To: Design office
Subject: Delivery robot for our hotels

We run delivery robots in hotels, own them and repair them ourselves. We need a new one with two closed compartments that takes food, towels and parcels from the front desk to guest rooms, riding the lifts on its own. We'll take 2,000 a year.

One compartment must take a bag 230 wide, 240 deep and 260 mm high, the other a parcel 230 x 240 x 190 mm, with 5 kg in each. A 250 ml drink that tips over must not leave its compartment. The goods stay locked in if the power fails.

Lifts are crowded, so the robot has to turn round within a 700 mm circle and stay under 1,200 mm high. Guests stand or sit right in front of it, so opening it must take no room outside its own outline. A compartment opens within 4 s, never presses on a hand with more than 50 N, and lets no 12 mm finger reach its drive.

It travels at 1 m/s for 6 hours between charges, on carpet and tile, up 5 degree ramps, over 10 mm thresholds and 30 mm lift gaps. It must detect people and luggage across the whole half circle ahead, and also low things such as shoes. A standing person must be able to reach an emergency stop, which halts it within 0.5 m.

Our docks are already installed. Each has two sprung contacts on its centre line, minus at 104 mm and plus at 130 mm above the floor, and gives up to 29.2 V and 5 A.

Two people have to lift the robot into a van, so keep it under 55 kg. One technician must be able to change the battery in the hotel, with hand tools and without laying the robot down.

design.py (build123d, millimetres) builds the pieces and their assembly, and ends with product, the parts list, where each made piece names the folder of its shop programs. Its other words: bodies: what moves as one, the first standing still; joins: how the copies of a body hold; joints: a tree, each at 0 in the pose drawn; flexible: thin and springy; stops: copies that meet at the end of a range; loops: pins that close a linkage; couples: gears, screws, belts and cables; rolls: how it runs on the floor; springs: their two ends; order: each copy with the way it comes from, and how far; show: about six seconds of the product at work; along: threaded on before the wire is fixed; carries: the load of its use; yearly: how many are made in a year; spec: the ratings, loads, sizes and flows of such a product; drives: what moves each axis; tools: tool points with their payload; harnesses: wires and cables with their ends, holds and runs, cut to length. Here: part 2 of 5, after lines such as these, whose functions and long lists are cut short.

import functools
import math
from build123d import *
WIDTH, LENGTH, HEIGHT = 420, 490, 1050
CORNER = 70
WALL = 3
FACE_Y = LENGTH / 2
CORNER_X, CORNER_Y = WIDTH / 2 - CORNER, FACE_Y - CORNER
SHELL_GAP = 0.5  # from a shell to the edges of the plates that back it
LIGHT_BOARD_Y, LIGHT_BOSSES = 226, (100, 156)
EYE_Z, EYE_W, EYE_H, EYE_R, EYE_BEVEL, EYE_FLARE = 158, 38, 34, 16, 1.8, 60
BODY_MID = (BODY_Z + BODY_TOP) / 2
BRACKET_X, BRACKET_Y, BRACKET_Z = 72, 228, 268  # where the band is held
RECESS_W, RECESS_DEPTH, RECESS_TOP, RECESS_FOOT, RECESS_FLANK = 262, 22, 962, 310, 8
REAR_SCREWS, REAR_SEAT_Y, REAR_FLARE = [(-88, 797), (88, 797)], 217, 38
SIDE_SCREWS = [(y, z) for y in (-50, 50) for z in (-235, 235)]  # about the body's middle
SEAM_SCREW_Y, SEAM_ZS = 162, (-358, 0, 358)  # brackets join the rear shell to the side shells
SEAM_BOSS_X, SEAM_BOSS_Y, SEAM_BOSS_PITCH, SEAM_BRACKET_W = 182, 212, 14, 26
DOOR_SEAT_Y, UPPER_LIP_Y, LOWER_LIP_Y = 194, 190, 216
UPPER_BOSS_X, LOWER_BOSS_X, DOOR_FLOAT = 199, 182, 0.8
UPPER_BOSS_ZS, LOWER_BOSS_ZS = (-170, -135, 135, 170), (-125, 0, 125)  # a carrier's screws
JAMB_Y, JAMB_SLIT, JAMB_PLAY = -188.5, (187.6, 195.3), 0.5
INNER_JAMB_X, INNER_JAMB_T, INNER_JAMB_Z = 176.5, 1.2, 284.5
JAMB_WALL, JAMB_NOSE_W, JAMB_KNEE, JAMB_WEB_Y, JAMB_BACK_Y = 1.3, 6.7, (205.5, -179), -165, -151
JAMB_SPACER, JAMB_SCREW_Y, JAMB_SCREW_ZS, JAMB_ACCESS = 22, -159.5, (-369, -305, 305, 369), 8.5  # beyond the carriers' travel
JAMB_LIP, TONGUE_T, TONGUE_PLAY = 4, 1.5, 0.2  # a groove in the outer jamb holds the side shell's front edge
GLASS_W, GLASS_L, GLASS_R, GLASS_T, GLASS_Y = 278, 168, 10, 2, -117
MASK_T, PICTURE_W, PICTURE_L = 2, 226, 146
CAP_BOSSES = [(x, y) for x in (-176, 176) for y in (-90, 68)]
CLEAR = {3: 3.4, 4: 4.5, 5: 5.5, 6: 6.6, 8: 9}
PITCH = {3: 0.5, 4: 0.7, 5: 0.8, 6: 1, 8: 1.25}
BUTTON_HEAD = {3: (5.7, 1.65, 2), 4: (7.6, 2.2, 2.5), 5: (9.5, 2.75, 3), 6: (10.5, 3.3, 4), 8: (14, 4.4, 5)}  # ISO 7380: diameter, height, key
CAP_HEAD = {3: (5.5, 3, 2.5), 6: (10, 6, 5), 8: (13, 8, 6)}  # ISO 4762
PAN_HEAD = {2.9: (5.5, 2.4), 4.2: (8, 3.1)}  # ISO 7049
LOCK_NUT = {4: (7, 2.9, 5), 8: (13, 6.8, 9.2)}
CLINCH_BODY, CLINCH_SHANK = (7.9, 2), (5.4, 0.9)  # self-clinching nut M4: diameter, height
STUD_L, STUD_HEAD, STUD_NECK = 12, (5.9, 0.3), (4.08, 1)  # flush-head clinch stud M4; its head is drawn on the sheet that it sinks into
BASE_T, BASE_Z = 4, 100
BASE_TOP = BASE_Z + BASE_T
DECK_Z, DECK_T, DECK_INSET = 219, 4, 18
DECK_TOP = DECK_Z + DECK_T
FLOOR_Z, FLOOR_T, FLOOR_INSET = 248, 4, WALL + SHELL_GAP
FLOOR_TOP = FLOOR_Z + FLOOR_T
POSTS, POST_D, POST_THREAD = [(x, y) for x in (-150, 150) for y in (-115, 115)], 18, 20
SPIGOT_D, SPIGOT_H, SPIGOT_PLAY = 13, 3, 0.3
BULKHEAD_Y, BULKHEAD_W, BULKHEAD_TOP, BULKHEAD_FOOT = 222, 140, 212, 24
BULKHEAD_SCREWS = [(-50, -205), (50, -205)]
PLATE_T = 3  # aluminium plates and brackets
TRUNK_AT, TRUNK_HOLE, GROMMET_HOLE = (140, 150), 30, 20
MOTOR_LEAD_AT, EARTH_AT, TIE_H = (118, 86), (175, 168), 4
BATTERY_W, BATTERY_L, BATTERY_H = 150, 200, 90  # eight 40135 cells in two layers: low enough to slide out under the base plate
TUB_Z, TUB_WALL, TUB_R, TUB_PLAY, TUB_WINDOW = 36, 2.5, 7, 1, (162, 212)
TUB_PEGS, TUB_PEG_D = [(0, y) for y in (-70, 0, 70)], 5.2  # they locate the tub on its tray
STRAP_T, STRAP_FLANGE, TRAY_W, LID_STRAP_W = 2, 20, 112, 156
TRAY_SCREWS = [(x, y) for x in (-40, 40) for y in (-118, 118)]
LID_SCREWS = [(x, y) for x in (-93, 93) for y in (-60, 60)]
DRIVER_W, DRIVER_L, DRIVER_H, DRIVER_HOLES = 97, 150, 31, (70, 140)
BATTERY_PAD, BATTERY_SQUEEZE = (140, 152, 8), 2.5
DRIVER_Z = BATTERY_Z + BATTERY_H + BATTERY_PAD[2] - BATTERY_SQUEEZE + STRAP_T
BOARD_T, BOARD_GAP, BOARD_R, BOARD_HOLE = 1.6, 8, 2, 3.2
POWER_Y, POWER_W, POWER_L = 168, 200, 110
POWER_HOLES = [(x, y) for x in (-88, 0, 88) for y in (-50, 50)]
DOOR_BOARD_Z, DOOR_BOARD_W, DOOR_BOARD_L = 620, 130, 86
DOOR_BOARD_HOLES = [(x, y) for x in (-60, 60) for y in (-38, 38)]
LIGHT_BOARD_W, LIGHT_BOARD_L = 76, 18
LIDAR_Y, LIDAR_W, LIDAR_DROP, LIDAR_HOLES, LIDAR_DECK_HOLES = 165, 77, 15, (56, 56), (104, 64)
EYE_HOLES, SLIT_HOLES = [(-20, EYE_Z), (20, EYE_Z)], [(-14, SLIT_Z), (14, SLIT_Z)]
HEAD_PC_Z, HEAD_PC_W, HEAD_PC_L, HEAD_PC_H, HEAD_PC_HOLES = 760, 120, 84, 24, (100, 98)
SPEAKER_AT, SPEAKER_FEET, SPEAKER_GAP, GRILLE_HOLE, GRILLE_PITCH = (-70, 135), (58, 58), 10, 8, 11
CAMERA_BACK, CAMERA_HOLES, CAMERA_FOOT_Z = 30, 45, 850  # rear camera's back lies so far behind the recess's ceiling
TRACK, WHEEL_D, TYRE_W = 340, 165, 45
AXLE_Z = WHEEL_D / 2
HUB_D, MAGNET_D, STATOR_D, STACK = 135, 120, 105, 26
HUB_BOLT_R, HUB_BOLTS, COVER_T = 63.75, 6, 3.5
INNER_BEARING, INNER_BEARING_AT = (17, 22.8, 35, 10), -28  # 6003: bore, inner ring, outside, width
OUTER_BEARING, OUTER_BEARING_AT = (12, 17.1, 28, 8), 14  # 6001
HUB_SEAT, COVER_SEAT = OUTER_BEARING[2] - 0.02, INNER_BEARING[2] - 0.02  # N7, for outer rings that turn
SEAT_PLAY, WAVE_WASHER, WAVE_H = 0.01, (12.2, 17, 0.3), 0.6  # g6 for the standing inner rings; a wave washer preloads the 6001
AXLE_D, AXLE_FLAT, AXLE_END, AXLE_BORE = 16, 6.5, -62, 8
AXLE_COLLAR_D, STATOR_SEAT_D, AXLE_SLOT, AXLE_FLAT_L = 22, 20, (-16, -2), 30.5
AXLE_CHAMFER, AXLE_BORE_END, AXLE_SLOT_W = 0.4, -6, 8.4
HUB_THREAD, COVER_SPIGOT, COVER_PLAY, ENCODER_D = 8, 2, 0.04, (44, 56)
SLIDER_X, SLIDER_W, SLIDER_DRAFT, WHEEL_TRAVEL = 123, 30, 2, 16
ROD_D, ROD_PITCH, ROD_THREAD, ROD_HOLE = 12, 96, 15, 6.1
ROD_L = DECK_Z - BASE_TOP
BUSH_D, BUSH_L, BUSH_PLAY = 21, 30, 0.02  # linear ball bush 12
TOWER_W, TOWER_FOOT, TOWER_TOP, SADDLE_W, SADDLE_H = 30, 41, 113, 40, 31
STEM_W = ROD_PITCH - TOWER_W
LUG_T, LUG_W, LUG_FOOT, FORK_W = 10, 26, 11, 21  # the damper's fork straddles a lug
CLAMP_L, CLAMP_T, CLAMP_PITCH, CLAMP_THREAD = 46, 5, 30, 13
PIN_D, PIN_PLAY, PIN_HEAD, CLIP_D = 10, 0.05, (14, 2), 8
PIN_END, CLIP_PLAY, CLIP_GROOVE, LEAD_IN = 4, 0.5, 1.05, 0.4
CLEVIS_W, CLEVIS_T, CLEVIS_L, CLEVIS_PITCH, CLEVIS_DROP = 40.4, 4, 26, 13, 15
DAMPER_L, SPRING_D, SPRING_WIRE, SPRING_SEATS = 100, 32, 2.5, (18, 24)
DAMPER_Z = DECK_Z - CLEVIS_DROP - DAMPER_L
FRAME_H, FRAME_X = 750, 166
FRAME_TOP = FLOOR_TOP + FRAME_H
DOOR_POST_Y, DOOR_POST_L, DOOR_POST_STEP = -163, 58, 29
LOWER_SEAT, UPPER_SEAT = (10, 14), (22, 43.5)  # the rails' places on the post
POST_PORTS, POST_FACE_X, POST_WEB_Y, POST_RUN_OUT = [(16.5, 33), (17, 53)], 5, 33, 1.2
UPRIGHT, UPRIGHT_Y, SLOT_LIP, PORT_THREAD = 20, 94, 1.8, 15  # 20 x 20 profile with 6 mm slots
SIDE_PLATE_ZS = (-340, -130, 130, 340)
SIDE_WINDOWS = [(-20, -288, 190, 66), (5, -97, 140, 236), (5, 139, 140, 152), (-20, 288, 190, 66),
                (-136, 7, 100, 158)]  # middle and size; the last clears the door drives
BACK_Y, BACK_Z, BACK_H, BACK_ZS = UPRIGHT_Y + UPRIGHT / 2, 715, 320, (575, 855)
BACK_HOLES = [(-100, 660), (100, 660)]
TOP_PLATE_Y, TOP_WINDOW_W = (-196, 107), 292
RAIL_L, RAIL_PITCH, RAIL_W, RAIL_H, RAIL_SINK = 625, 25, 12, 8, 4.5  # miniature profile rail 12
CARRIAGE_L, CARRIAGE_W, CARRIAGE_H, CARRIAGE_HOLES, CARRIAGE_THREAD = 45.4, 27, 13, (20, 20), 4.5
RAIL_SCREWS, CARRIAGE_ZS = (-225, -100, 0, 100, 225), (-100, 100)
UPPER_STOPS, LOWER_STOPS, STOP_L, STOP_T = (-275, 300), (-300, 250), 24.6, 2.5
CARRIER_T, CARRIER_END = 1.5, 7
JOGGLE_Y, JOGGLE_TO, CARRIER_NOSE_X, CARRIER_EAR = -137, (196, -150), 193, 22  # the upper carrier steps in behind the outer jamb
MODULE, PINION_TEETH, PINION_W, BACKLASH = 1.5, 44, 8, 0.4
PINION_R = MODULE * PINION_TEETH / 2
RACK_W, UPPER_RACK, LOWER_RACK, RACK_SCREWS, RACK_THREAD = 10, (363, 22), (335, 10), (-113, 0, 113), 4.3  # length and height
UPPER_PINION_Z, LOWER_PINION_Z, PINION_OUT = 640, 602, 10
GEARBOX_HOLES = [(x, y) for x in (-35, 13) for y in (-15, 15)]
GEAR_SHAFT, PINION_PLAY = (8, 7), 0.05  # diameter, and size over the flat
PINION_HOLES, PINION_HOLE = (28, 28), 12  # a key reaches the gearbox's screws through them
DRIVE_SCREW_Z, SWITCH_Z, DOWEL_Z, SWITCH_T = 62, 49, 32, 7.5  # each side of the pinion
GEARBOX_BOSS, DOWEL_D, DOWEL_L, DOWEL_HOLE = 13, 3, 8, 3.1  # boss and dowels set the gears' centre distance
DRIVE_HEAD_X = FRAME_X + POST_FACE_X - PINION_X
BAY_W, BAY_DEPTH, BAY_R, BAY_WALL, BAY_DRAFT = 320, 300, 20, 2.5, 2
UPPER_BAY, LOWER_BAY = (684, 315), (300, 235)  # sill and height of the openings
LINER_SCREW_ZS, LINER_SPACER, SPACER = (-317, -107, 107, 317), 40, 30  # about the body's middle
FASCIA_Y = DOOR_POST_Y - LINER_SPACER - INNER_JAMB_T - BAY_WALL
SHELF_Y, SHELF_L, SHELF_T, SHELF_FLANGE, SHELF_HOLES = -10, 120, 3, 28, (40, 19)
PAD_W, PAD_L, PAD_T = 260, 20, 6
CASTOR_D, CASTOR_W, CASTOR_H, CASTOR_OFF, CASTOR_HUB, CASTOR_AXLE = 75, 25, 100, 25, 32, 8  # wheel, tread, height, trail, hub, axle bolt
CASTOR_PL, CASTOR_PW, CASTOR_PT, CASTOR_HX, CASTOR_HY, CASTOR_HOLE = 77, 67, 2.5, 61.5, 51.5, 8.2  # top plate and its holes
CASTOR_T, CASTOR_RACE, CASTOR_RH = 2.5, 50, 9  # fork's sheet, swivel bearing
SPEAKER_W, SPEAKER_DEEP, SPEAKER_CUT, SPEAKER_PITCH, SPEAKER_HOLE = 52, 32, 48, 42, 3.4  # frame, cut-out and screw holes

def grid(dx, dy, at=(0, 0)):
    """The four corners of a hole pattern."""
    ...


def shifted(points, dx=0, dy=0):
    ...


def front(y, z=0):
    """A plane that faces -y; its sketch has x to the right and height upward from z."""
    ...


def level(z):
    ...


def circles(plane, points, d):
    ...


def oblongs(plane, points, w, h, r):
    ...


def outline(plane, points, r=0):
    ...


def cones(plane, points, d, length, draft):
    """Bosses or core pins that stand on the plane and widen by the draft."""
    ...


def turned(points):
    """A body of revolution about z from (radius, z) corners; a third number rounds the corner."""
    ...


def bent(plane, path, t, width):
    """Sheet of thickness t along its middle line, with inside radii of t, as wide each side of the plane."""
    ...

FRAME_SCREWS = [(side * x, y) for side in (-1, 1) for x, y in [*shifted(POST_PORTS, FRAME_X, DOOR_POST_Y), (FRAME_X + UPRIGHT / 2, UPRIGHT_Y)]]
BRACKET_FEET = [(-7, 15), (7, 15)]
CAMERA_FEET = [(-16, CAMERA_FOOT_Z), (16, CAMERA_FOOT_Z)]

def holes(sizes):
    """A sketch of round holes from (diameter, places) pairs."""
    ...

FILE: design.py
def make_speaker_plate():
    with BuildPart() as plate:
        with BuildSketch():
            RectangleRounded(SPEAKER_FEET[0] + 12, SPEAKER_FEET[1] + 12, 6)
            add(holes([(SPEAKER_CUT, [(0, 0)]), (3, grid(SPEAKER_PITCH, SPEAKER_PITCH)), (CLEAR[3], grid(*SPEAKER_FEET))]), mode=Mode.SUBTRACT)
        extrude(amount=PLATE_T)
    return plate.part


def make_post():
    high = DECK_Z - BASE_TOP
    with BuildPart() as post:
        Cylinder(POST_D / 2, high)
        chamfer(post.edges().filter_by(GeomType.CIRCLE), 0.5)
        for end in (level(high / 2), -level(-high / 2)):
            extrude(circles(end, [(0, 0)], 8), amount=-POST_THREAD, mode=Mode.SUBTRACT)
            extrude(circles(end, [(0, 0)], 6.8), amount=-POST_THREAD - 4, mode=Mode.SUBTRACT)
    return post.part


def make_slot_spacer():
    with BuildPart() as spacer:
        extrude(circles(Plane.XY, [(0, 0)], SPIGOT_D - SPIGOT_PLAY), amount=-SPIGOT_H)
        chamfer(spacer.edges().sort_by(Axis.Z)[0], 0.5)
        extrude(circles(Plane.XY, [(0, 0)], POST_D), amount=FLOOR_Z - DECK_TOP)
        Hole(CLEAR[8] / 2)
    return spacer.part


BULKHEAD_PATH = [(BULKHEAD_FOOT, PLATE_T / 2), (PLATE_T / 2, PLATE_T / 2), (PLATE_T / 2, BULKHEAD_TOP - BASE_TOP)]


def make_bulkhead():
    wall = front(0, -BASE_TOP)
    with BuildPart() as bulkhead:
        add(bent(Plane.YZ, BULKHEAD_PATH, PLATE_T, BULKHEAD_W))
        extrude(circles(wall, EYE_HOLES + SLIT_HOLES, CLEAR[3]), amount=-PLATE_T, mode=Mode.SUBTRACT)
        extrude(oblongs(wall, [(0, EYE_Z)], 28, 24, 6), amount=-PLATE_T, mode=Mode.SUBTRACT)  # camera plug
        extrude(circles(Plane.XY, shifted(BULKHEAD_SCREWS, dy=BULKHEAD_Y), CLEAR[4]), amount=PLATE_T, mode=Mode.SUBTRACT)
    return bulkhead.part


def hat(span, rise):
    """Middle line of a strap round the battery; its flanges bear on z = 0, and rise is the room inside."""
    wall, half = (span + STRAP_T) / 2, math.copysign(STRAP_T / 2, rise)
    right = [(wall, rise + half), (wall, half), (wall + STRAP_FLANGE, half)]
    return [(-x, z) for x, z in reversed(right)] + right


TRAY_PATH, LID_PATH = hat(TUB_WINDOW[1], TUB_Z - BASE_Z), hat(TUB_WINDOW[0], DRIVER_Z - STRAP_T - BASE_TOP)


def tub_form(inset):
    more = 2 * (TUB_PLAY + TUB_WALL - inset)
    with BuildPart() as tub:
        extrude(oblongs(level(inset), [(0, 0)], BATTERY_W + more, BATTERY_L + more, TUB_R - inset), amount=TUB_WALL + BATTERY_H - inset, taper=-1)
        fillet(tub.edges().group_by(Axis.Z)[0], TUB_R - 1 - inset)
        if not inset:
            add(cones(-Plane.XY, TUB_PEGS, TUB_PEG_D, STRAP_T - 0.2, -2))
    return tub.part


def make_battery_tub():
    """It keeps water, grit and every steel edge off the pack."""
    with BuildPart() as tub:
        add(tub_form(0))
        add(tub_form(TUB_WALL), mode=Mode.SUBTRACT)
    return tub.part


def make_battery_tray():
    with BuildPart() as tray:
        add(bent(Plane.YZ, TRAY_PATH, STRAP_T, TRAY_W))
        extrude(circles(Plane.XY, TRAY_SCREWS, CLEAR[4]), amount=-STRAP_T, mode=Mode.SUBTRACT)
        extrude(circles(level(TUB_Z - BASE_Z), TUB_PEGS, TUB_PEG_D + 0.3), amount=-STRAP_T, mode=Mode.SUBTRACT)
        with GridLocations(0, 2 * (POWER_Y + POWER_HOLES[0][1]), 1, 2):  # room for the stud of a standoff, either way round
            Hole(CLEAR[5] / 2)
    return tray.part


def make_battery_lid():
    with BuildPart() as lid:
        add(bent(Plane.XZ, LID_PATH, STRAP_T, LID_STRAP_W))
        extrude(circles(Plane.XY, LID_SCREWS, CLEAR[4]), amount=STRAP_T, mode=Mode.SUBTRACT)
        extrude(circles(level(DRIVER_Z - BASE_TOP), grid(*DRIVER_HOLES), 4), amount=-STRAP_T, mode=Mode.SUBTRACT)
    return lid.part


def make_battery_pad():
    with BuildPart() as pad:
        extrude(oblongs(Plane.XY, [(0, 0)], *BATTERY_PAD[:2], 5), amount=BATTERY_PAD[2])
    return pad.part


# Suspension
CLEVIS_PATH = [(side * (CLEVIS_W - CLEVIS_T) / 2, z) for side, z in ((-1, -CLEVIS_DROP - 12), (-1, -CLEVIS_T / 2), (1, -CLEVIS_T / 2), (1, -CLEVIS_DROP - 12))]
CLAMP_FACE = 0.2 - AXLE_FLAT  # the axle's flat stands proud of it, so that the plate squeezes the axle
CLAMP_SCREWS, BUSH_BORES = ([(-pitch / 2, 0), (pitch / 2, 0)] for pitch in (CLAMP_PITCH, ROD_PITCH))
LUG_BORE = (0, DAMPER_Z - AXLE_Z)


def make_clevis():
    with BuildPart() as clevis:
        add(bent(Plane.XZ, CLEVIS_PATH, CLEVIS_T, CLEVIS_L))
        fillet(clevis.edges().filter_by(Axis.X).group_by(Axis.Z)[0], 9)
        extrude(circles(Plane.YZ, [(0, -CLEVIS_DROP)], PIN_D), amount=CLEVIS_W, both=True, mode=Mode.SUBTRACT)
        with GridLocations(CLEVIS_PITCH, 0, 2, 1):
            Hole(4 / 2)
    return clevis.part


def slider_casting():
    """The origin is on the axle; x runs along the robot and y upward. The foot has stock for the clamp's face."""
    stem, tower = STEM_W / 2, (ROD_PITCH + TOWER_W) / 2
    half = [(CLAMP_L / 2, CLAMP_FACE - 2), (stem, 16), (stem, TOWER_FOOT), (tower, TOWER_FOOT), (tower, TOWER_TOP), (stem, TOWER_TOP),
            (stem, TOWER_FOOT + 35), (SADDLE_W / 2, TOWER_FOOT + 10), (SADDLE_W / 2, SADDLE_H)]
    with BuildPart() as relief:
        extrude(oblongs(level(LUG_T / 2), [(0, LUG_FOOT + 20)], LUG_W, 40, 10), amount=SLIDER_W / 2, taper=-SLIDER_DRAFT)
        fillet(relief.edges().group_by(Axis.Z)[0], 2)
    with BuildPart() as casting:
        extrude(outline(Plane.XY, half + [(-x, y) for x, y in reversed(half)], 3), amount=SLIDER_W / 2, taper=SLIDER_DRAFT)
        fillet(casting.edges().group_by(Axis.Z)[-1], 1.5)
        add(relief.part, mode=Mode.SUBTRACT)
        mirror(about=Plane.XY)
    return casting.part


def make_wheel_slider():
    with BuildPart() as slider:
        add(slider_casting())
        split(bisect_by=front(CLAMP_FACE), keep=Keep.BOTTOM)
        with BuildSketch():  # seat for the axle
            with Locations((0, -AXLE_D / 2)):
                SlotCenterToCenter(AXLE_D, AXLE_D, rotation=90)
        extrude(amount=SLIDER_W / 2, both=True, mode=Mode.SUBTRACT)
        extrude(circles(Plane.XY, [LUG_BORE], PIN_D), amount=LUG_T / 2, both=True, mode=Mode.SUBTRACT)
        extrude(circles(front(TOWER_FOOT), BUSH_BORES, BUSH_D + BUSH_PLAY), amount=-TOWER_TOP, mode=Mode.SUBTRACT)
        add(cones(front(TOWER_FOOT + 2 * LEAD_IN), BUSH_BORES, BUSH_D + BUSH_PLAY, 1, 45), mode=Mode.SUBTRACT)
        extrude(circles(front(CLAMP_FACE), CLAMP_SCREWS, 6), amount=-CLAMP_THREAD, mode=Mode.SUBTRACT)
        extrude(circles(front(CLAMP_FACE), CLAMP_SCREWS, 5), amount=-CLAMP_THREAD - 2.5, mode=Mode.SUBTRACT)
    return slider.part


def make_clamp_plate():
    with BuildPart() as plate:
        extrude(oblongs(Plane.XY, [(0, 0)], CLAMP_L, SLIDER_W, 3), amount=CLAMP_T)
        with GridLocations(CLAMP_PITCH, 0, 2, 1):
            Hole(CLEAR[6] / 2)
    return plate.part


def pin(grip):
    """A headed pin with a groove for a DIN 6799 clip."""
    with BuildPart() as body:
        extrude(circles(Plane.XY, [(0, 0)], PIN_D - PIN_PLAY), amount=-grip - PIN_END)
        chamfer(body.edges().sort_by(Axis.Z)[0], 0.8)
        extrude(circles(Plane.XY, [(0, 0)], PIN_HEAD[0]), amount=PIN_HEAD[1])
        with BuildSketch(level(-grip - CLIP_PLAY)):
            Circle(PIN_D)
            Circle(CLIP_D / 2, mode=Mode.SUBTRACT)
        extrude(amount=-CLIP_GROOVE, mode=Mode.SUBTRACT)
    return body.part


def make_clevis_pin():
    return pin(CLEVIS_W)


def make_damper_pin():
    return pin(FORK_W)


# Hub motors
RIM = TYRE_W / 2
HUB_BOLT_SPOTS = [(HUB_BOLT_R * math.cos(k * math.tau / HUB_BOLTS), HUB_BOLT_R * math.sin(k * math.tau / HUB_BOLTS)) for k in range(HUB_BOLTS)]
INNER_SHOULDER, AXLE_TIP = INNER_BEARING_AT + INNER_BEARING[3], OUTER_BEARING_AT + OUTER_BEARING[3]
AXLE_STEPS = [(AXLE_D - 0.04, AXLE_END, INNER_BEARING_AT - 3), (INNER_BEARING[0] - SEAT_PLAY, INNER_BEARING_AT - 3, INNER_SHOULDER),
              (AXLE_COLLAR_D, INNER_SHOULDER, 0),
              (STATOR_SEAT_D + 0.04, 0, OUTER_BEARING_AT - 2), (OUTER_BEARING[1] - 1.1, OUTER_BEARING_AT - 2, OUTER_BEARING_AT - WAVE_H),
              (OUTER_BEARING[0] - SEAT_PLAY, OUTER_BEARING_AT - WAVE_H, AXLE_TIP)]
HUB_OUTSIDE = [(HUB_D / 2, RIM), (22, RIM, 3), (18, RIM + 4, 3), (0, RIM + 4)]
HUB_POCKET = [(0, AXLE_TIP + 1.5), (11.8, AXLE_TIP + 1.5, 1.5), (12, AXLE_TIP)]
HUB_INSIDE = [(19, OUTER_BEARING_AT), (20, RIM - 4, 2), (56, RIM - 4, 2), (57, STACK / 2)]
COVER_OUTSIDE = [(21, INNER_BEARING_AT - 2), (24, -RIM - COVER_T, 2), (HUB_D / 2, -RIM - COVER_T)]


def make_axle():
    with BuildPart() as axle:
        for d, start, end in AXLE_STEPS:
            extrude(circles(level(start), [(0, 0)], d), amount=end - start)
        rims = axle.edges().filter_by(GeomType.CIRCLE).group_by(Axis.Z)
        chamfer([rims[k].sort_by(SortBy.RADIUS)[-1] for k in (0, 1, -3, -1)], AXLE_CHAMFER)
        add(turned([(0, AXLE_END), (AXLE_BORE / 2, AXLE_END), (AXLE_BORE / 2, AXLE_BORE_END), (0, AXLE_BORE_END + 0.3 * AXLE_BORE)]), mode=Mode.SUBTRACT)
        with BuildSketch(Plane.XZ):  # the leads come out to the stator here
            with Locations((0, sum(AXLE_SLOT) / 2)):
                SlotOverall(AXLE_SLOT[1] - AXLE_SLOT[0], AXLE_SLOT_W, rotation=90)
        extrude(amount=-AXLE_COLLAR_D, mode=Mode.SUBTRACT)
        extrude(oblongs(front(-AXLE_FLAT), [(0, AXLE_END)], AXLE_D, 2 * AXLE_FLAT_L, 0), amount=AXLE_D, mode=Mode.SUBTRACT)
    return axle.part


def make_hub():
    seat = HUB_SEAT / 2
    with BuildPart() as hub:
        add(turned([(HUB_D / 2, -RIM), *HUB_OUTSIDE, *HUB_POCKET, (seat, AXLE_TIP),
                    (seat, OUTER_BEARING_AT + 0.5), (seat + 0.5, OUTER_BEARING_AT), *HUB_INSIDE, (MAGNET_D / 2, STACK / 2), (MAGNET_D / 2, 0.5 - RIM),
                    (MAGNET_D / 2 + 0.5, -RIM)]))
        extrude(circles(level(-RIM), HUB_BOLT_SPOTS, 3), amount=HUB_THREAD, mode=Mode.SUBTRACT)
        extrude(circles(level(-RIM), HUB_BOLT_SPOTS, 2.5), amount=HUB_THREAD + 1.5, mode=Mode.SUBTRACT)
    return hub.part


def make_hub_cover():
    seat, spigot = COVER_SEAT / 2, (MAGNET_D - COVER_PLAY) / 2
    with BuildPart() as cover:
        add(turned([(seat - 3, INNER_BEARING_AT - 2), *COVER_OUTSIDE, (HUB_D / 2, -RIM), (spigot, -RIM), (spigot, COVER_SPIGOT - 0.5 - RIM),
                    (spigot - 0.5, COVER_SPIGOT - RIM),
                    (ENCODER_D[0] / 2, COVER_SPIGOT - RIM), (ENCODER_D[0] / 2, INNER_SHOULDER), (seat + 0.5, INNER_SHOULDER), (seat, INNER_SHOULDER - 0.5),
                    (seat, INNER_BEARING_AT), (seat - 3, INNER_BEARING_AT)]))
        with Locations(*HUB_BOLT_SPOTS):
            Hole(CLEAR[3] / 2)
    return cover.part


# Upper frame
def door_post_section():
    low, high, step, back = LOWER_SEAT[0], UPPER_SEAT[0], DOOR_POST_STEP, DOOR_POST_L
    with BuildSketch() as section:
        Polygon((0, 0), (low, 0), (low, step), (high, step), (high, back), (0, back), (0, step), (low - 5, step), (low - 5, 11), (0, 11), align=None)
        Polygon((2.5, step + 8), (high - 5, step + 8), (high - 5, back - 10), (high - 10, back - 10), (high - 10, back - 5), (2.5, back - 5), align=None,
                mode=Mode.SUBTRACT)
        fillet(section.vertices(), 0.6)
        add(holes([(4.2, POST_PORTS)]), mode=Mode.SUBTRACT)
    return section.sketch


def both_ways(heights):
    """A post is turned upside down for the left side, so these holes stand both above and below its middle."""
    return sorted({way * z for z in heights for way in (-1, 1)})


POST_FRONT, POST_BACK = (Plane((POST_FACE_X, y, 0), (0, 0, 1), (0, way, 0)) for y, way in ((0, 1), (DOOR_POST_L, -1)))

# Tapped holes of a door post: plane that looks into it, places, thread, depth
POST_HOLES = [
    *[(Plane((x, y, 0), (0, 0, 1), (-1, 0, 0)), both_ways(RAIL_SCREWS + stops), 3, 6.2)
      for (x, y), stops in ((LOWER_SEAT, LOWER_STOPS), (UPPER_SEAT, UPPER_STOPS))],
    (POST_FRONT, LINER_SCREW_ZS, 4, 8.4),
    *[(POST_FRONT, both_ways([LOWER_PINION_Z - BODY_MID + k * z for k in (-1, 1)]), d, 7.2) for z, d in ((DRIVE_SCREW_Z, 4), (SWITCH_Z, 3))],
    *[(POST_BACK, [UPPER_PINION_Z - BODY_MID + k * z for k in (-1, 1)], d, 6.6) for z, d in ((DRIVE_SCREW_Z, 4), (SWITCH_Z, 3))],
    (Plane((0, POST_WEB_Y, 0), (0, 0, 1), (1, 0, 0)), SIDE_PLATE_ZS, 4, 7.2),
    (Plane((LOWER_SEAT[0], JAMB_SCREW_Y - DOOR_POST_Y, 0), (0, 0, 1), (-1, 0, 0)), JAMB_SCREW_ZS, 4, LOWER_SEAT[0] + 2),
]
# Reamed holes for the drives' dowels; the lower drive sits on the post that stands upside down
POST_DOWELS = [(POST_FRONT, [BODY_MID - LOWER_PINION_Z + k * DOWEL_Z for k in (-1, 1)]), (POST_BACK, [UPPER_PINION_Z - BODY_MID + k * DOWEL_Z for k in (-1, 1)])]
DOWEL_SEAT, DOWEL_DEPTH = DOWEL_D - 0.02, DOWEL_L - PLATE_T + 1


def make_door_post():
    with BuildPart() as post:
        extrude(door_post_section(), amount=FRAME_H / 2, both=True)
        for end in (level(FRAME_H / 2), level(PORT_THREAD - FRAME_H / 2)):
            extrude(circles(end, POST_PORTS, 5), amount=-PORT_THREAD, mode=Mode.SUBTRACT)
        for plane, heights, d, depth in POST_HOLES:
            extrude(circles(plane, [(z, 0) for z in heights], d), amount=depth, mode=Mode.SUBTRACT)
            extrude(circles(plane, [(z, 0) for z in heights], d - PITCH[d]), amount=depth + POST_RUN_OUT, mode=Mode.SUBTRACT)
        for plane, heights in POST_DOWELS:
            extrude(circles(plane, [(z, 0) for z in heights], DOWEL_SEAT), amount=DOWEL_DEPTH, mode=Mode.SUBTRACT)
    return post.part


JAMB_L, INNER_JAMB_L, JAMB_X = FRAME_H - 2 * JAMB_PLAY, FRAME_TOP - JAMB_PLAY - INNER_JAMB_Z, FRAME_X + LOWER_SEAT[0] + JAMB_SPACER
JAMB_SCREWS = [(JAMB_SCREW_Y, z) for z in JAMB_SCREW_ZS]
INNER_JAMB_MID = INNER_JAMB_Z + INNER_JAMB_L / 2
INNER_JAMB_HOLES = [(FRAME_X + POST_FACE_X, z) for z in both_ways([BODY_MID + z - INNER_JAMB_MID for z in LINER_SCREW_ZS])]


def inner_jamb_section():
    x, y, t = INNER_JAMB_X, FASCIA_Y + BAY_WALL, INNER_JAMB_T
    return outline(Plane.XY, [(FRAME_X - 1, y), (x, y), (x, JAMB_Y), (JAMB_SLIT[0], JAMB_Y), (JAMB_SLIT[0], JAMB_Y + t), (x - t, JAMB_Y + t), (x - t, y + t),
                              (FRAME_X - 1, y + t)], 0.5)


def make_inner_jamb():
    """It is clamped behind the liners' fascias, and screens rail, rack and pinion from the bays."""
    with BuildPart() as jamb:
        extrude(inner_jamb_section(), amount=INNER_JAMB_L / 2, both=True)
        extrude(circles(front(FASCIA_Y + BAY_WALL), INNER_JAMB_HOLES, CLEAR[4]), amount=-INNER_JAMB_T, mode=Mode.SUBTRACT)
    return jamb.part


def outer_jamb_section():
    face, seat = WIDTH / 2, WIDTH / 2 - WALL
    nose = [(JAMB_X, JAMB_WEB_Y), (JAMB_SLIT[1], JAMB_Y), (JAMB_SLIT[1] + JAMB_NOSE_W, JAMB_Y), JAMB_KNEE]
    box = [*nose, (seat, JAMB_LIP - CORNER_Y), (seat, JAMB_BACK_Y), (JAMB_X, JAMB_BACK_Y)]
    groove = seat + TONGUE_T + TONGUE_PLAY
    lip = [(JAMB_KNEE[0], 0), (face, 0), (face, JAMB_LIP), (groove, JAMB_LIP), (groove, JAMB_WALL), (seat, JAMB_WALL), (seat, JAMB_LIP)]
    with BuildSketch() as hollows:
        Polygon(*box, align=None)
        offset(amount=-JAMB_WALL, kind=Kind.INTERSECTION)
        with Locations((JAMB_X, JAMB_WEB_Y)):
            Rectangle(JAMB_SPACER, JAMB_WALL, mode=Mode.SUBTRACT)
    with BuildSketch() as section:
        Polygon(*box, align=None)
        Polygon(*shifted(lip, dy=-CORNER_Y), align=None)
        add(hollows.sketch, mode=Mode.SUBTRACT)
        fillet(section.vertices(), 0.4)
    return section.sketch


def make_outer_jamb():
    """It fills the corner between the carriers and the upper door's edge, and carries the side shell's front edge."""
    seat = Plane.YZ.offset(JAMB_X + JAMB_WALL)
    with BuildPart() as jamb:
        extrude(outer_jamb_section(), amount=JAMB_L / 2, both=True)
        extrude(circles(seat, JAMB_SCREWS, CLEAR[4]), amount=-JAMB_WALL, mode=Mode.SUBTRACT)
        extrude(circles(seat, JAMB_SCREWS, JAMB_ACCESS), amount=JAMB_SPACER, mode=Mode.SUBTRACT)
    return jamb.part


def upright_section():
    face = UPRIGHT / 2
    with BuildSketch() as section:
        RectangleRounded(UPRIGHT, UPRIGHT, 1.5)
        half = [(face + 1, 3.1), (face - SLOT_LIP, 3.1), (face - SLOT_LIP, 5.5), (face - 3.3, 5.5), (face - 6, 2.8)]
        with PolarLocations(0, 4):
            Polygon(*half, *[(x, -y) for x, y in reversed(half)], align=None, mode=Mode.SUBTRACT)
        Circle(4.2 / 2, mode=Mode.SUBTRACT)
    return section.sketch


def make_rear_upright():
    with BuildPart() as upright:
        extrude(upright_section(), amount=FRAME_H / 2, both=True)
        for end in (level(FRAME_H / 2), level(PORT_THREAD - FRAME_H / 2)):
            extrude(circles(end, [(0, 0)], 5), amount=-PORT_THREAD, mode=Mode.SUBTRACT)
    return upright.part


SIDE_PLATE_SCREWS = [(y, z) for y in (DOOR_POST_Y + POST_WEB_Y, UPRIGHT_Y) for z in SIDE_PLATE_ZS]
SHELF_SCREWS = [(SHELF_Y + k * SHELF_HOLES[0], bay[0] - SHELF_HOLES[1] - BODY_MID) for bay in (LOWER_BAY, UPPER_BAY) for k in (-1, 1)]


def make_side_plate():
    """x runs to the robot's rear, y upward from the body's middle."""
    edge = DOOR_POST_Y + POST_WEB_Y - 8
    with BuildPart() as plate:
        with BuildSketch():
            with Locations(((edge + BACK_Y) / 2, 0)):
                RectangleRounded(BACK_Y - edge, FRAME_H - 40, 4)
            for y, z, w, h in SIDE_WINDOWS:
                with Locations((y, z)):
                    RectangleRounded(w, h, 10, mode=Mode.SUBTRACT)
            add(holes([(CLEAR[4], SIDE_PLATE_SCREWS), (CLINCH_SHANK[0], SHELF_SCREWS + SIDE_SCREWS)]), mode=Mode.SUBTRACT)
        extrude(amount=PLATE_T)
    return plate.part


def make_top_plate():
    """Its edge backs the side shells and the rear shell; the cap's cables and buttons pass between its two horns."""
    inset, (fore, aft) = WALL + SHELL_GAP, TOP_PLATE_Y
    with BuildPart() as plate:
        with BuildSketch():
            RectangleRounded(WIDTH - 2 * inset, LENGTH - 2 * inset, CORNER - inset)
            with Locations((0, 5 - CORNER_Y)):
                Rectangle(WIDTH, LENGTH, align=(Align.CENTER, Align.MAX), mode=Mode.SUBTRACT)
            with Locations((0, CORNER_Y + 50)):
                Rectangle(WIDTH, LENGTH, align=(Align.CENTER, Align.MIN), mode=Mode.SUBTRACT)
            with Locations((0, aft)):
                RectangleRounded(TOP_WINDOW_W, LENGTH, 12, align=(Align.CENTER, Align.MIN), mode=Mode.SUBTRACT)
            with Locations((0, (fore + aft) / 2)):
                RectangleRounded(2 * (FRAME_X + UPPER_SEAT[0] + 4), aft - fore, 12)
                RectangleRounded(TOP_WINDOW_W, aft - fore - 56, 20, mode=Mode.SUBTRACT)
            add(holes([(CLEAR[5], FRAME_SCREWS), (CLEAR[4], CAP_BOSSES)]), mode=Mode.SUBTRACT)
        extrude(amount=PLATE_T)
    return plate.part


BACK_SCREWS = [(side * (FRAME_X + UPRIGHT / 2), z) for side in (-1, 1) for z in BACK_ZS]

BACK_NUTS = REAR_SCREWS + CAMERA_FEET + grid(*HEAD_PC_HOLES, (0, HEAD_PC_Z))


def make_back_panel():
    with BuildPart() as panel:
        with BuildSketch():
            RectangleRounded(2 * (FRAME_X + UPRIGHT), BACK_H, 6)
            with Locations((0, -BACK_Z)):
                add(holes([(CLEAR[4], BACK_SCREWS), (CLINCH_SHANK[0], BACK_NUTS),
                           (3, shifted(DOOR_BOARD_HOLES, dy=DOOR_BOARD_Z)), (GROMMET_HOLE, BACK_HOLES)]), mode=Mode.SUBTRACT)
        extrude(amount=PLATE_T)
    return panel.part


SHELF_HALF = FRAME_X - PLATE_T - SHELF_T / 2
SHELF_PATH = [(-SHELF_HALF, -SHELF_FLANGE), (-SHELF_HALF, -SHELF_T / 2), (SHELF_HALF, -SHELF_T / 2), (SHELF_HALF, -SHELF_FLANGE)]


def make_shelf():
    with BuildPart() as shelf:
        add(bent(Plane.XZ, SHELF_PATH, SHELF_T, SHELF_L))
        extrude(circles(Plane.YZ, [(k * SHELF_HOLES[0], -SHELF_HOLES[1]) for k in (-1, 1)], CLEAR[4]), amount=FRAME_X, both=True, mode=Mode.SUBTRACT)
    return shelf.part


def make_liner_pad():
    with BuildPart() as pad:
        extrude(oblongs(Plane.XY, [(0, 0)], PAD_W, PAD_L, 5), amount=PAD_T)
    return pad.part


BRACKET_PATH = [(22, STRAP_T / 2), (STRAP_T / 2, STRAP_T / 2), (STRAP_T / 2, BRACKET_Z - FLOOR_TOP + 7)]


def make_cover_bracket():
    with BuildPart() as bracket:
        add(bent(Plane.YZ, BRACKET_PATH, STRAP_T, 28))
        extrude(circles(Plane.XY, BRACKET_FEET, CLEAR[4]), amount=STRAP_T, mode=Mode.SUBTRACT)
        extrude(circles(front(0), [(0, BRACKET_Z - FLOOR_TOP)], CLEAR[3]), amount=-STRAP_T, mode=Mode.SUBTRACT)
    return bracket.part


SEAM_LEG_X, SEAM_FOOT_Y = FRAME_X + SPACER - STRAP_T / 2, SEAM_BOSS_Y - STRAP_T / 2
SEAM_PATH = [(SEAM_LEG_X, SEAM_SCREW_Y - 9), (SEAM_LEG_X, SEAM_FOOT_Y), (SEAM_BOSS_X - 6, SEAM_FOOT_Y)]


def make_seam_bracket():
    """Its foot is screwed into the rear shell, and its leg reaches behind a screw well of the side shell."""
    feet = [(SEAM_BOSS_X, k * SEAM_BOSS_PITCH / 2) for k in (-1, 1)]
    with BuildPart() as bracket:
        add(bent(Plane.XY, SEAM_PATH, STRAP_T, SEAM_BRACKET_W))
        extrude(circles(front(SEAM_BOSS_Y), feet, CLEAR[3]), amount=STRAP_T, mode=Mode.SUBTRACT)
        extrude(circles(Plane.YZ, [(SEAM_SCREW_Y, 0)], CLINCH_SHANK[0]), amount=WIDTH, mode=Mode.SUBTRACT)
    return bracket.part


# The rear camera's back; its z looks down and to the rear
CAMERA = Plane((0, FACE_Y - RECESS_DEPTH / 2, RECESS_TOP - RECESS_DEPTH / 2), (1, 0, 0), (0, 1, -1)).offset(-CAMERA_BACK)
CAMERA_FOOT = Vector(0, BACK_Y + PLATE_T, CAMERA_FOOT_Z)
CAMERA_ARM = CAMERA.offset(-STRAP_T / 2).origin - CAMERA_FOOT
CAMERA_PATH = [(STRAP_T / 2, -9), (STRAP_T / 2, CAMERA_ARM.Z - CAMERA_ARM.Y + STRAP_T / 2), (CAMERA_ARM.Y + 8, CAMERA_ARM.Z + 8)]


def make_camera_bracket():
    with BuildPart() as bracket:
        add(bent(Plane.YZ, CAMERA_PATH, STRAP_T, CAMERA_HOLES + 13))
        extrude(circles(front(0, -CAMERA_FOOT_Z), CAMERA_FEET, CLEAR[4]), amount=-STRAP_T, mode=Mode.SUBTRACT)
        seat = Plane(CAMERA_ARM, CAMERA.x_dir, CAMERA.z_dir)
        extrude(circles(seat, [(-CAMERA_HOLES / 2, 0), (CAMERA_HOLES / 2, 0)], CLEAR[3]), amount=STRAP_T, both=True, mode=Mode.SUBTRACT)
    return bracket.part


def make_screen_mask():
    with BuildPart() as mask:
        with BuildSketch():
            RectangleRounded(GLASS_W, GLASS_L, GLASS_R)
            RectangleRounded(PICTURE_W, PICTURE_L, 1, mode=Mode.SUBTRACT)
        extrude(amount=MASK_T)
    return mask.part


# Door drives. A carrier's origin lies midway between the tops of its two carriages.
CARRIAGE_SCREWS = [p for z in CARRIAGE_ZS for p in grid(*CARRIAGE_HOLES, (0, z))]
UPPER_CARRIAGE, LOWER_CARRIAGE = ((FRAME_X + x + CARRIAGE_H, DOOR_POST_Y + y) for x, y in (UPPER_SEAT, LOWER_SEAT))
UPPER_RACK_Y, LOWER_RACK_Y = DOOR_POST_Y + DOOR_POST_L + PINION_OUT, DOOR_POST_Y - PINION_OUT


def carrier_path(carriage, rack_y, tip_x, joggle=(), nose_x=None):
    """Middle line from the web's rear edge to the tip of the flange that the door is screwed to."""
    web, flange = carriage[0] + CARRIER_T / 2, CARRIER_T / 2 - DOOR_SEAT_Y
    path = [(web, max(rack_y, carriage[1] + CARRIAGE_HOLES[1] / 2) + 5), *joggle, (nose_x or web, flange), (tip_x, flange)]
    return shifted(path, -carriage[0], -carriage[1])


UPPER_PATH = carrier_path(UPPER_CARRIAGE, UPPER_RACK_Y, UPPER_BOSS_X + 4, [(UPPER_CARRIAGE[0] + CARRIER_T / 2, JOGGLE_Y), JOGGLE_TO], CARRIER_NOSE_X)
LOWER_PATH = carrier_path(LOWER_CARRIAGE, LOWER_RACK_Y, LOWER_BOSS_X - 3.5)


def carrier(path, carriage, boss_x, rack_y, heights):
    to_tip = math.copysign(5 - DOOR_FLOAT, path[-1][0] - path[-2][0])
    with BuildPart() as angle:
        add(bent(Plane.XY, path, CARRIER_T, 2 * (heights[-1] + CARRIER_END)))
        web = CARRIAGE_SCREWS + [(rack_y - carriage[1], z) for z in RACK_SCREWS]
        extrude(circles(Plane.YZ, web, CLEAR[3]), amount=CARRIER_T, mode=Mode.SUBTRACT)
        with BuildSketch(front(-DOOR_SEAT_Y - carriage[1])):  # open slots: the carriers are set to the span of the carriages before they are screwed tight
            with Locations(*[(boss_x + to_tip - carriage[0], z) for z in heights]):
                SlotCenterToCenter(10, 3.2)
        extrude(amount=-CARRIER_T, mode=Mode.SUBTRACT)
    return angle.part


def make_upper_carrier():
    """Its web is cut back at both ends, for the jamb's standoffs and for the driver of the door's screws."""
    cut, corner = 100, Vector(UPPER_PATH[3])
    way = Vector(UPPER_PATH[2]) - corner
    nose = Plane(corner, way, way.cross(Vector(0, 0, 1)))
    ends = [(CARRIER_EAR + cut / 2, end * (RACK_SCREWS[-1] + CARRIER_END + cut / 2)) for end in (-1, 1)]
    with BuildPart() as angle:
        add(carrier(UPPER_PATH, UPPER_CARRIAGE, UPPER_BOSS_X, UPPER_RACK_Y, UPPER_BOSS_ZS))
        extrude(oblongs(nose, ends, cut, cut, 8), amount=cut / 4, both=True, mode=Mode.SUBTRACT)
    return angle.part


def make_lower_carrier():
    return carrier(LOWER_PATH, LOWER_CARRIAGE, LOWER_BOSS_X, LOWER_RACK_Y, LOWER_BOSS_ZS)


def make_door_stop():
    with BuildPart() as stop:
        extrude(oblongs(Plane.XY, [(0, 0)], STOP_L, RAIL_W, 2), amount=STOP_T)
        Hole(CLEAR[3] / 2)
    return stop.part


DRIVE_SCREWS, SWITCH_SCREWS, DRIVE_DOWELS = ([(DRIVE_HEAD_X, -y), (DRIVE_HEAD_X, y)] for y in (DRIVE_SCREW_Z, SWITCH_Z, DOWEL_Z))


def make_drive_plate():
    """Its origin is on the pinion's axis, and the rack passes at +x."""
    half = [(PINION_R - 3, DRIVE_SCREW_Z + 6), (DRIVE_HEAD_X - 7, DRIVE_SCREW_Z + 6), (DRIVE_HEAD_X - 7, 36), (2, 22), (-42, 22)]
    with BuildPart() as plate:
        with BuildSketch():
            add(outline(Plane.XY, half + [(x, -y) for x, y in reversed(half)], 3))
            add(holes([(GEARBOX_BOSS, [(0, 0)]), (DOWEL_HOLE, DRIVE_DOWELS), (CLEAR[4], GEARBOX_HOLES + DRIVE_SCREWS), (CLEAR[3], SWITCH_SCREWS)]),
                mode=Mode.SUBTRACT)
        extrude(amount=PLATE_T)
    return plate.part


TOOTH_PITCH, FLANK = math.pi * MODULE, math.radians(20)


def rack(length, high):
    """Its back lies on y = 0, and a tooth stands at its middle."""
    root, tip = (TOOTH_PITCH / 4 + k * MODULE * math.tan(FLANK) for k in (-1.25, 1))
    with BuildPart() as bar:
        with BuildSketch():
            Rectangle(length, high, align=(Align.CENTER, Align.MIN))
            with GridLocations(TOOTH_PITCH, 0, 2 * math.ceil(length / TOOTH_PITCH / 2), 1):
                Polygon((-root, high - 2.25 * MODULE), (root, high - 2.25 * MODULE), (tip, high), (-tip, high), align=None, mode=Mode.SUBTRACT)
        extrude(amount=RACK_W / 2, both=True)
        extrude(circles(Plane.XZ, [(x, 0) for x in RACK_SCREWS], 3), amount=-RACK_THREAD, mode=Mode.SUBTRACT)
        extrude(circles(Plane.XZ, [(x, 0) for x in RACK_SCREWS], 2.5), amount=-RACK_THREAD - 0.8, mode=Mode.SUBTRACT)
    return bar.part


def make_upper_rack():
    return rack(*UPPER_RACK)


def make_lower_rack():
    return rack(*LOWER_RACK)


def pinion_outline():
    base, root, tip = PINION_R * math.cos(FLANK), PINION_R - 1.25 * MODULE, PINION_R + MODULE
    flank = []
    for r in (root - 0.1, (root + PINION_R) / 2, PINION_R, tip):
        pressure = math.acos(base / r)
        half = (TOOTH_PITCH / 2 - BACKLASH) / (2 * PINION_R) + math.tan(FLANK) - FLANK - math.tan(pressure) + pressure
        flank.append((r * math.cos(half), r * math.sin(half)))
    other = [(x, -y) for x, y in flank]
    with BuildSketch() as tooth:
        with BuildLine():
            Spline(*other)
            Line(other[-1], flank[-1])
            Spline(*reversed(flank))
            Line(flank[0], other[0])
        make_face()
    with BuildSketch() as wheel:
        Circle(root)
        with PolarLocations(0, PINION_TEETH):
            add(tooth.sketch)
    return wheel.sketch


def motor_shaft_section(play=0):
    with BuildSketch() as section:
        Circle((GEAR_SHAFT[0] + play) / 2)
        with Locations((GEAR_SHAFT[1] + play / 2, 0)):
            Rectangle(GEAR_SHAFT[0], GEAR_SHAFT[0], mode=Mode.SUBTRACT)
    return section.sketch


def make_pinion():
    """The shaft's flat carries the torque; retaining compound keeps the pinion from sliding."""
    with BuildPart() as pinion:
        extrude(pinion_outline(), amount=PINION_W)
        extrude(motor_shaft_section(PINION_PLAY), amount=PINION_W, mode=Mode.SUBTRACT)
        with Locations(*grid(*PINION_HOLES)):
            Hole(PINION_HOLE / 2)
    return pinion.part


# Bare circuit boards
def board(w, l, places):
    with BuildPart() as laminate:
        with BuildSketch():
            RectangleRounded(w, l, BOARD_R)
            add(holes([(BOARD_HOLE, places)]), mode=Mode.SUBTRACT)
        extrude(amount=BOARD_T)
    return laminate.part


LIGHT_BOARD_HOLES = [(x - sum(LIGHT_BOSSES) / 2, 0) for x in LIGHT_BOSSES]


def make_power_board():
    return board(POWER_W, POWER_L, POWER_HOLES)


def make_door_board():
    return board(DOOR_BOARD_W, DOOR_BOARD_L, DOOR_BOARD_HOLES)


def make_light_board():
    return board(LIGHT_BOARD_W, LIGHT_BOARD_L, LIGHT_BOARD_HOLES)


# Standard parts
MIDDLE = [(0, 0)]


def hexagon(plane, flats):
    with BuildSketch(plane) as sketch:
        RegularPolygon(flats / 2, 6, major_radius=False)
    return sketch.sketch


def ring(bore, outside, high):
    with BuildPart() as body:
        with BuildSketch():
            Circle(outside / 2)
            Circle(bore / 2, mode=Mode.SUBTRACT)
        extrude(amount=high)
    return body.part


def make_inner_ring(bore, shoulder, outside, wide):
    return ring(bore, shoulder, wide)


def make_outer_ring(bore, shoulder, outside, wide):
    return ring(shoulder + 0.1, outside, wide)


def make_button_screw(d, length):
    head, high, key = BUTTON_HEAD[d]
    with BuildPart() as screw:
        extrude(circles(Plane.XY, MIDDLE, head), amount=high)
        fillet(screw.edges().sort_by(Axis.Z)[-1], 0.85 * high)
        extrude(circles(Plane.XY, MIDDLE, d), amount=-length)
        extrude(hexagon(level(high), key), amount=-0.6 * high, mode=Mode.SUBTRACT)
    return screw.part


def make_cap_screw(d, length):
    head, high, key = CAP_HEAD[d]
    with BuildPart() as screw:
        extrude(circles(Plane.XY, MIDDLE, head), amount=high)
        extrude(circles(Plane.XY, MIDDLE, d), amount=-length)
        extrude(hexagon(level(high), key), amount=-0.55 * high, mode=Mode.SUBTRACT)
    return screw.part


def make_tapping_screw(d, length):
    head, high = PAN_HEAD[d]
    with BuildPart() as screw:
        add(turned([(0, -length), (0.1 * d, -length), (d / 2, 0.8 * d - length), (d / 2, 0), (head / 2, 0), (head / 2, high, high / 2), (0, high)]))
        with Locations((0, 0, high)):
            Box(d, d / 4, high, mode=Mode.SUBTRACT)
            Box(d / 4, d, high, mode=Mode.SUBTRACT)
    return screw.part


def make_standoff(d, length):
    with BuildPart() as standoff:
        extrude(hexagon(Plane.XY.rotated((0, 0, 30)), 1.5 * d + 1), amount=length)
        extrude(circles(Plane.XY, MIDDLE, d), amount=-2 * d)
        extrude(circles(level(length), MIDDLE, d), amount=-2 * d, mode=Mode.SUBTRACT)
    return standoff.part


def make_lidar_standoff():
    with BuildPart() as standoff:
        extrude(hexagon(Plane.XY.rotated((0, 0, 30)), 7), amount=LIDAR_DROP)
        Hole(4 / 2)
    return standoff.part


def make_lock_nut(d):
    flats, body, high = LOCK_NUT[d]
    with BuildPart() as nut:
        extrude(hexagon(Plane.XY, flats), amount=body)
        extrude(circles(level(body), MIDDLE, flats - 0.8), amount=high - body, taper=20)
        Hole(d / 2)
    return nut.part


def make_clinch_nut():
    with BuildPart() as nut:
        extrude(circles(Plane.XY, MIDDLE, CLINCH_BODY[0]), amount=CLINCH_BODY[1])
        extrude(circles(Plane.XY, MIDDLE, CLINCH_SHANK[0]), amount=-CLINCH_SHANK[1])
        Hole(4 / 2)
    return nut.part


def make_clinch_stud():
    with BuildPart() as stud:
        extrude(circles(Plane.XY, MIDDLE, 4), amount=STUD_L)
        extrude(circles(Plane.XY, MIDDLE, STUD_NECK[0]), amount=STUD_NECK[1])
        extrude(circles(Plane.XY, MIDDLE, STUD_HEAD[0]), amount=-STUD_HEAD[1])
    return stud.part


def make_slot_nut():
    with BuildPart() as nut:
        extrude(outline(front(3), [(-5, 0), (-5, -1.4), (-3.2, -3.2), (3.2, -3.2), (5, -1.4), (5, 0)]), amount=8, both=True)
        extrude(oblongs(Plane.XY, [(0, 3)], 5.8, 16, 0), amount=1)
        Hole(4 / 2)
        with Locations((0, 7, -2.7)):  # a sprung ball bears on the slot's floor, and keeps the nut at its height
            Sphere(1.5)
    return nut.part


def make_dowel():
    with BuildPart() as dowel:
        extrude(circles(Plane.XY, MIDDLE, DOWEL_D), amount=DOWEL_L)
        chamfer(dowel.edges().filter_by(GeomType.CIRCLE), 0.3)
    return dowel.part


def make_wave_washer():
    """Three waves, 1 high when free, as fitted."""
    bore, outside, t = WAVE_WASHER
    turns, wave = [math.radians(10 * k) for k in range(36)], (WAVE_H - t) / 2
    rims = [Edge.make_spline([(d / 2 * math.cos(a), d / 2 * math.sin(a), wave + wave * math.cos(3 * a)) for a in turns], periodic=True) for d in (bore, outside)]
    with BuildPart() as washer:
        extrude(Face.make_surface_from_curves(*rims), amount=t, dir=(0, 0, 1))
    return washer.part


def make_e_clip():
    with BuildPart() as clip:
        add(ring(CLIP_D, 16, 1))
        extrude(outline(Plane.XY, [(0, -3.3), (9, -4.5), (9, 4.5), (0, 3.3)]), amount=1, mode=Mode.SUBTRACT)
    return clip.part


def make_ball_bush():
    with BuildPart() as bush:
        extrude(circles(Plane.XY, MIDDLE, BUSH_D), amount=BUSH_L)
        chamfer(bush.edges().filter_by(GeomType.CIRCLE), LEAD_IN)
        with Locations((0, 0, 3.5), (0, 0, BUSH_L - 4.8)):  # grooves for retaining rings
            add(ring(BUSH_D - 1, BUSH_D + 1, 1.3), mode=Mode.SUBTRACT)
        Hole(ROD_D / 2 + 0.02)
    return bush.part


def make_guide_rod():
    with BuildPart() as rod:
        extrude(circles(Plane.XY, MIDDLE, ROD_D), amount=ROD_L)
        chamfer(rod.edges().filter_by(GeomType.CIRCLE), LEAD_IN)
        for z in (0, ROD_L - ROD_THREAD):
            extrude(circles(level(z), MIDDLE, 6), amount=ROD_THREAD, mode=Mode.SUBTRACT)
    return rod.part


def make_grommet(hole, panel):
    neck = hole / 2 - 0.1
    bore, barb, lip = neck - 1.2, neck + 0.5, neck + 2
    with BuildPart() as grommet:
        add(turned([(bore, -3, 0.5), (neck - 0.3, -3), (barb, -0.1), (neck, -0.1), (neck, panel), (lip, panel), (lip, panel + 1.6, 0.8),
                    (bore, panel + 1.6, 1.2)]))
        with Locations((0, 0, -1)):
            with PolarLocations(neck, 6):  # slits between the fingers
                Box(6, 1, 2 * panel, mode=Mode.SUBTRACT)
    return grommet.part


def make_tie_mount():
    with BuildPart() as mount:
        extrude(oblongs(Plane.XY, MIDDLE, 13, 13, 1.5), amount=1.2)
        extrude(oblongs(Plane.XY, MIDDLE, 8, 6, 0), amount=TIE_H)
        extrude(oblongs(level(1.2), MIDDLE, 4, 8, 0), amount=1.6, mode=Mode.SUBTRACT)
    return mount.part


# Castors: the plate's top is z = 0, and the wheel trails at -x
def make_castor_plate():
    with BuildPart() as plate:
        with Locations((0, 0, -CASTOR_PT / 2)):
            Box(CASTOR_PL, CASTOR_PW, CASTOR_PT)
        fillet(plate.edges().filter_by(Axis.Z), 2.5 * CASTOR_PT)
        with GridLocations(CASTOR_HX, CASTOR_HY, 2, 2):
            Hole(CASTOR_HOLE / 2)
        with Locations((0, 0, -CASTOR_PT)):  # upper ball race
            Cone(0.36 * CASTOR_RACE, 0.46 * CASTOR_RACE, 0.45 * CASTOR_RH, rotation=(180, 0, 0), align=(Align.CENTER, Align.CENTER, Align.MIN))
        floor = CASTOR_PT + CASTOR_RH + CASTOR_T
        with Locations((0, 0, -floor / 2 - 0.2)):  # king pin, riveted under the fork
            Cylinder(CASTOR_AXLE / 2 + 1, floor + 0.4 - CASTOR_PT)
        with Locations((0, 0, -floor - 0.2)):
            Cone(0.8 * CASTOR_AXLE + 1, 0.6 * CASTOR_AXLE, 0.3 * CASTOR_AXLE, rotation=(180, 0, 0), align=(Align.CENTER, Align.CENTER, Align.MIN))
        Cylinder(0.8 * CASTOR_AXLE, CASTOR_PT, mode=Mode.SUBTRACT)  # the pin's head lies sunk in the plate
    return plate.part


def make_castor_fork():
    top, axle = -CASTOR_PT - CASTOR_RH, CASTOR_D / 2 - CASTOR_H
    with BuildPart() as fork:
        with BuildSketch(Plane.YZ):  # bent sheet: a crown and two legs
            with Locations((0, top - CASTOR_H)):
                RectangleRounded(CASTOR_HUB + 2 * CASTOR_T, 2 * CASTOR_H, 2.5 * CASTOR_T)
                RectangleRounded(CASTOR_HUB, 2 * CASTOR_H - 2 * CASTOR_T, 1.5 * CASTOR_T, mode=Mode.SUBTRACT)
        extrude(amount=2 * CASTOR_D, both=True)
        with BuildSketch(Plane.XZ):  # outline from the side
            with Locations((-CASTOR_OFF, axle)):
                Circle(1.3 * CASTOR_AXLE)
            with Locations((0, top - CASTOR_RH / 2)):
                Rectangle(CASTOR_RACE, CASTOR_RH)
            make_hull()
        extrude(amount=CASTOR_D, both=True, mode=Mode.INTERSECT)
        with Locations((0, 0, top)):  # lower ball race
            Cone(CASTOR_RACE / 2, 0.46 * CASTOR_RACE, 0.5 * CASTOR_RH, align=(Align.CENTER, Align.CENTER, Align.MIN))
        with Locations((0, 0, top)):
            Cylinder(CASTOR_AXLE / 2 + 1.1, 3 * CASTOR_RH, mode=Mode.SUBTRACT)
        with Locations(Location((-CASTOR_OFF, 0, axle), (90, 0, 0))):
            Cylinder(CASTOR_AXLE / 2, CASTOR_HUB + 2 * CASTOR_T + 1.6 * CASTOR_AXLE)
        for side in (-1, 1):  # bolt head and nut
            with BuildSketch(Plane((-CASTOR_OFF, side * (CASTOR_HUB / 2 + CASTOR_T), axle), (1, 0, 0), (0, side, 0))):
                RegularPolygon(0.8 * CASTOR_AXLE, 6, major_radius=False)
            extrude(amount=0.65 * CASTOR_AXLE)
    return fork.part


def make_castor_wheel():
    with BuildPart() as wheel:
        with Locations(Location((-CASTOR_OFF, 0, CASTOR_D / 2 - CASTOR_H), (90, 0, 0))):
            Cylinder(CASTOR_D / 2, CASTOR_W)
        fillet(wheel.edges().filter_by(GeomType.CIRCLE), 0.16 * CASTOR_W)
        for side in (-1, 1):
            with Locations(Location((-CASTOR_OFF, side * CASTOR_W / 2, CASTOR_D / 2 - CASTOR_H), (90, 0, 0))):
                Cylinder(0.38 * CASTOR_D, 0.06 * CASTOR_W, mode=Mode.SUBTRACT)  # the rim lies in from the tread
                Cylinder(0.33 * CASTOR_D, 0.6 * CASTOR_W, mode=Mode.SUBTRACT)
        with Locations(Location((-CASTOR_OFF, 0, CASTOR_D / 2 - CASTOR_H), (90, 0, 0))):
            Cylinder(0.9 * CASTOR_AXLE + 2, CASTOR_HUB - 0.4)
            Cylinder(CASTOR_AXLE / 2 + 0.1, 2 * CASTOR_HUB, mode=Mode.SUBTRACT)
    return wheel.part


# Coil-over damper: each half has its origin in its eye
PISTON_DROP, PISTON_T, DAMPER_TUBE = 32, 6, 54


def make_damper_body():
    with BuildPart() as body:
        extrude(circles(Plane.YZ, MIDDLE, 18), amount=(CLEVIS_W - 0.4) / 2 - CLEVIS_T, both=True)
        chamfer(body.edges().filter_by(GeomType.CIRCLE), 1.5)
        add(turned([(0, -6), (6, -6), (10, -11), (10, 4 - SPRING_SEATS[0]), (17, 4 - SPRING_SEATS[0]), (17, -SPRING_SEATS[0]), (11.5, -SPRING_SEATS[0]),
                    (11.5, -SPRING_SEATS[0] - 4), (10, -SPRING_SEATS[0] - 5), (10, -DAMPER_TUBE), (0, -DAMPER_TUBE)]))
        extrude(circles(level(-PISTON_DROP), MIDDLE, 14.1), amount=PISTON_T / 2 + WHEEL_TRAVEL, both=True, mode=Mode.SUBTRACT)
        extrude(circles(level(-PISTON_DROP), MIDDLE, 8.1), amount=-30, mode=Mode.SUBTRACT)
        extrude(circles(Plane.YZ, MIDDLE, PIN_D + 0.02), amount=CLEVIS_W, both=True, mode=Mode.SUBTRACT)
    return body.part


def make_damper_rod():
    with BuildPart() as rod:
        extrude(oblongs(Plane.YZ, [(0, 5)], 17, 27, 8), amount=FORK_W / 2, both=True)
        Box(LUG_T + 1, 20, 22, mode=Mode.SUBTRACT)
        add(turned([(0, 13), (5.5, 13), (5.5, SPRING_SEATS[1] - 4), (17, SPRING_SEATS[1] - 4), (17, SPRING_SEATS[1]), (11.5, SPRING_SEATS[1]),
                    (11.5, SPRING_SEATS[1] + 4), (4, SPRING_SEATS[1] + 4), (4, DAMPER_L - PISTON_DROP), (0, DAMPER_L - PISTON_DROP)]))
        extrude(circles(level(DAMPER_L - PISTON_DROP), MIDDLE, 14), amount=PISTON_T / 2, both=True)
        extrude(circles(Plane.YZ, MIDDLE, PIN_D + 0.02), amount=CLEVIS_W, both=True, mode=Mode.SUBTRACT)
    return rod.part


def make_damper_spring():
    return ring(SPRING_D - 2 * SPRING_WIRE, SPRING_D, DAMPER_L - sum(SPRING_SEATS))


# Active parts of a hub motor: 27 slots, 30 magnets
SLOTS, MAGNETS, YOKE_R, TOOTH_W = 27, 30, (31, 36), 4.4


def stator_teeth():
    with BuildSketch() as teeth:
        with PolarLocations((YOKE_R[1] + STATOR_D / 2) / 2 - 1, SLOTS):
            Rectangle(STATOR_D / 2 - YOKE_R[1], TOOTH_W)
    return teeth.sketch


def make_stator():
    with BuildPart() as stator:
        with BuildSketch():
            Circle(STATOR_D / 2)
            Circle(STATOR_D / 2 - 2, mode=Mode.SUBTRACT)
            with PolarLocations(STATOR_D / 2, SLOTS, 180 / SLOTS):
                Rectangle(6, 2, mode=Mode.SUBTRACT)
            add(stator_teeth())
            Circle(YOKE_R[1])
            Circle(YOKE_R[0], mode=Mode.SUBTRACT)
        extrude(amount=STACK / 2, both=True)
        add(turned([(STATOR_SEAT_D / 2, 0), (15, 0), (15, 4), (YOKE_R[0] + 1, 4), (YOKE_R[0] + 1, 8), (15, 8), (15, 12), (STATOR_SEAT_D / 2, 12)]))
        extrude(oblongs(level(-STACK / 2), [(0, -29)], 14, 8, 0), amount=3)  # seat of the encoder's read head
    return stator.part


def make_winding():
    with BuildPart() as coil:
        extrude(oblongs(Plane.YZ.offset(YOKE_R[1] + 1), MIDDLE, 8.2, STACK + 7, 3), amount=12.5)
        extrude(oblongs(Plane.YZ, MIDDLE, TOOTH_W, STACK, 0), amount=STATOR_D, mode=Mode.SUBTRACT)
    with BuildPart() as winding:
        with Locations((0, 0, -STACK / 2 - 2.5)):
            add(ring(2 * YOKE_R[1] - 4, 2 * YOKE_R[1] + 4, 2))
        with PolarLocations(0, SLOTS):
            add(coil.part)
    return winding.part


def make_magnet_ring():
    with BuildPart() as rotor:
        with BuildSketch():
            Circle(MAGNET_D / 2 - 0.03)
            Circle(STATOR_D / 2 + 3.4, mode=Mode.SUBTRACT)
            with PolarLocations(STATOR_D / 2 + 2.1, MAGNETS):
                Rectangle(3, 10)
        extrude(amount=STACK / 2, both=True)
    return rotor.part


def make_tyre():
    with BuildPart() as tyre:
        Cylinder(WHEEL_D / 2, TYRE_W)
        fillet(tyre.edges().filter_by(GeomType.CIRCLE), 8)
        with Locations((0, 0, -8.5), (0, 0, 5.5)):  # tread grooves
            add(ring(WHEEL_D - 4, WHEEL_D + 2, 3), mode=Mode.SUBTRACT)
        Hole(HUB_D / 2 + 0.02)
    return tyre.part
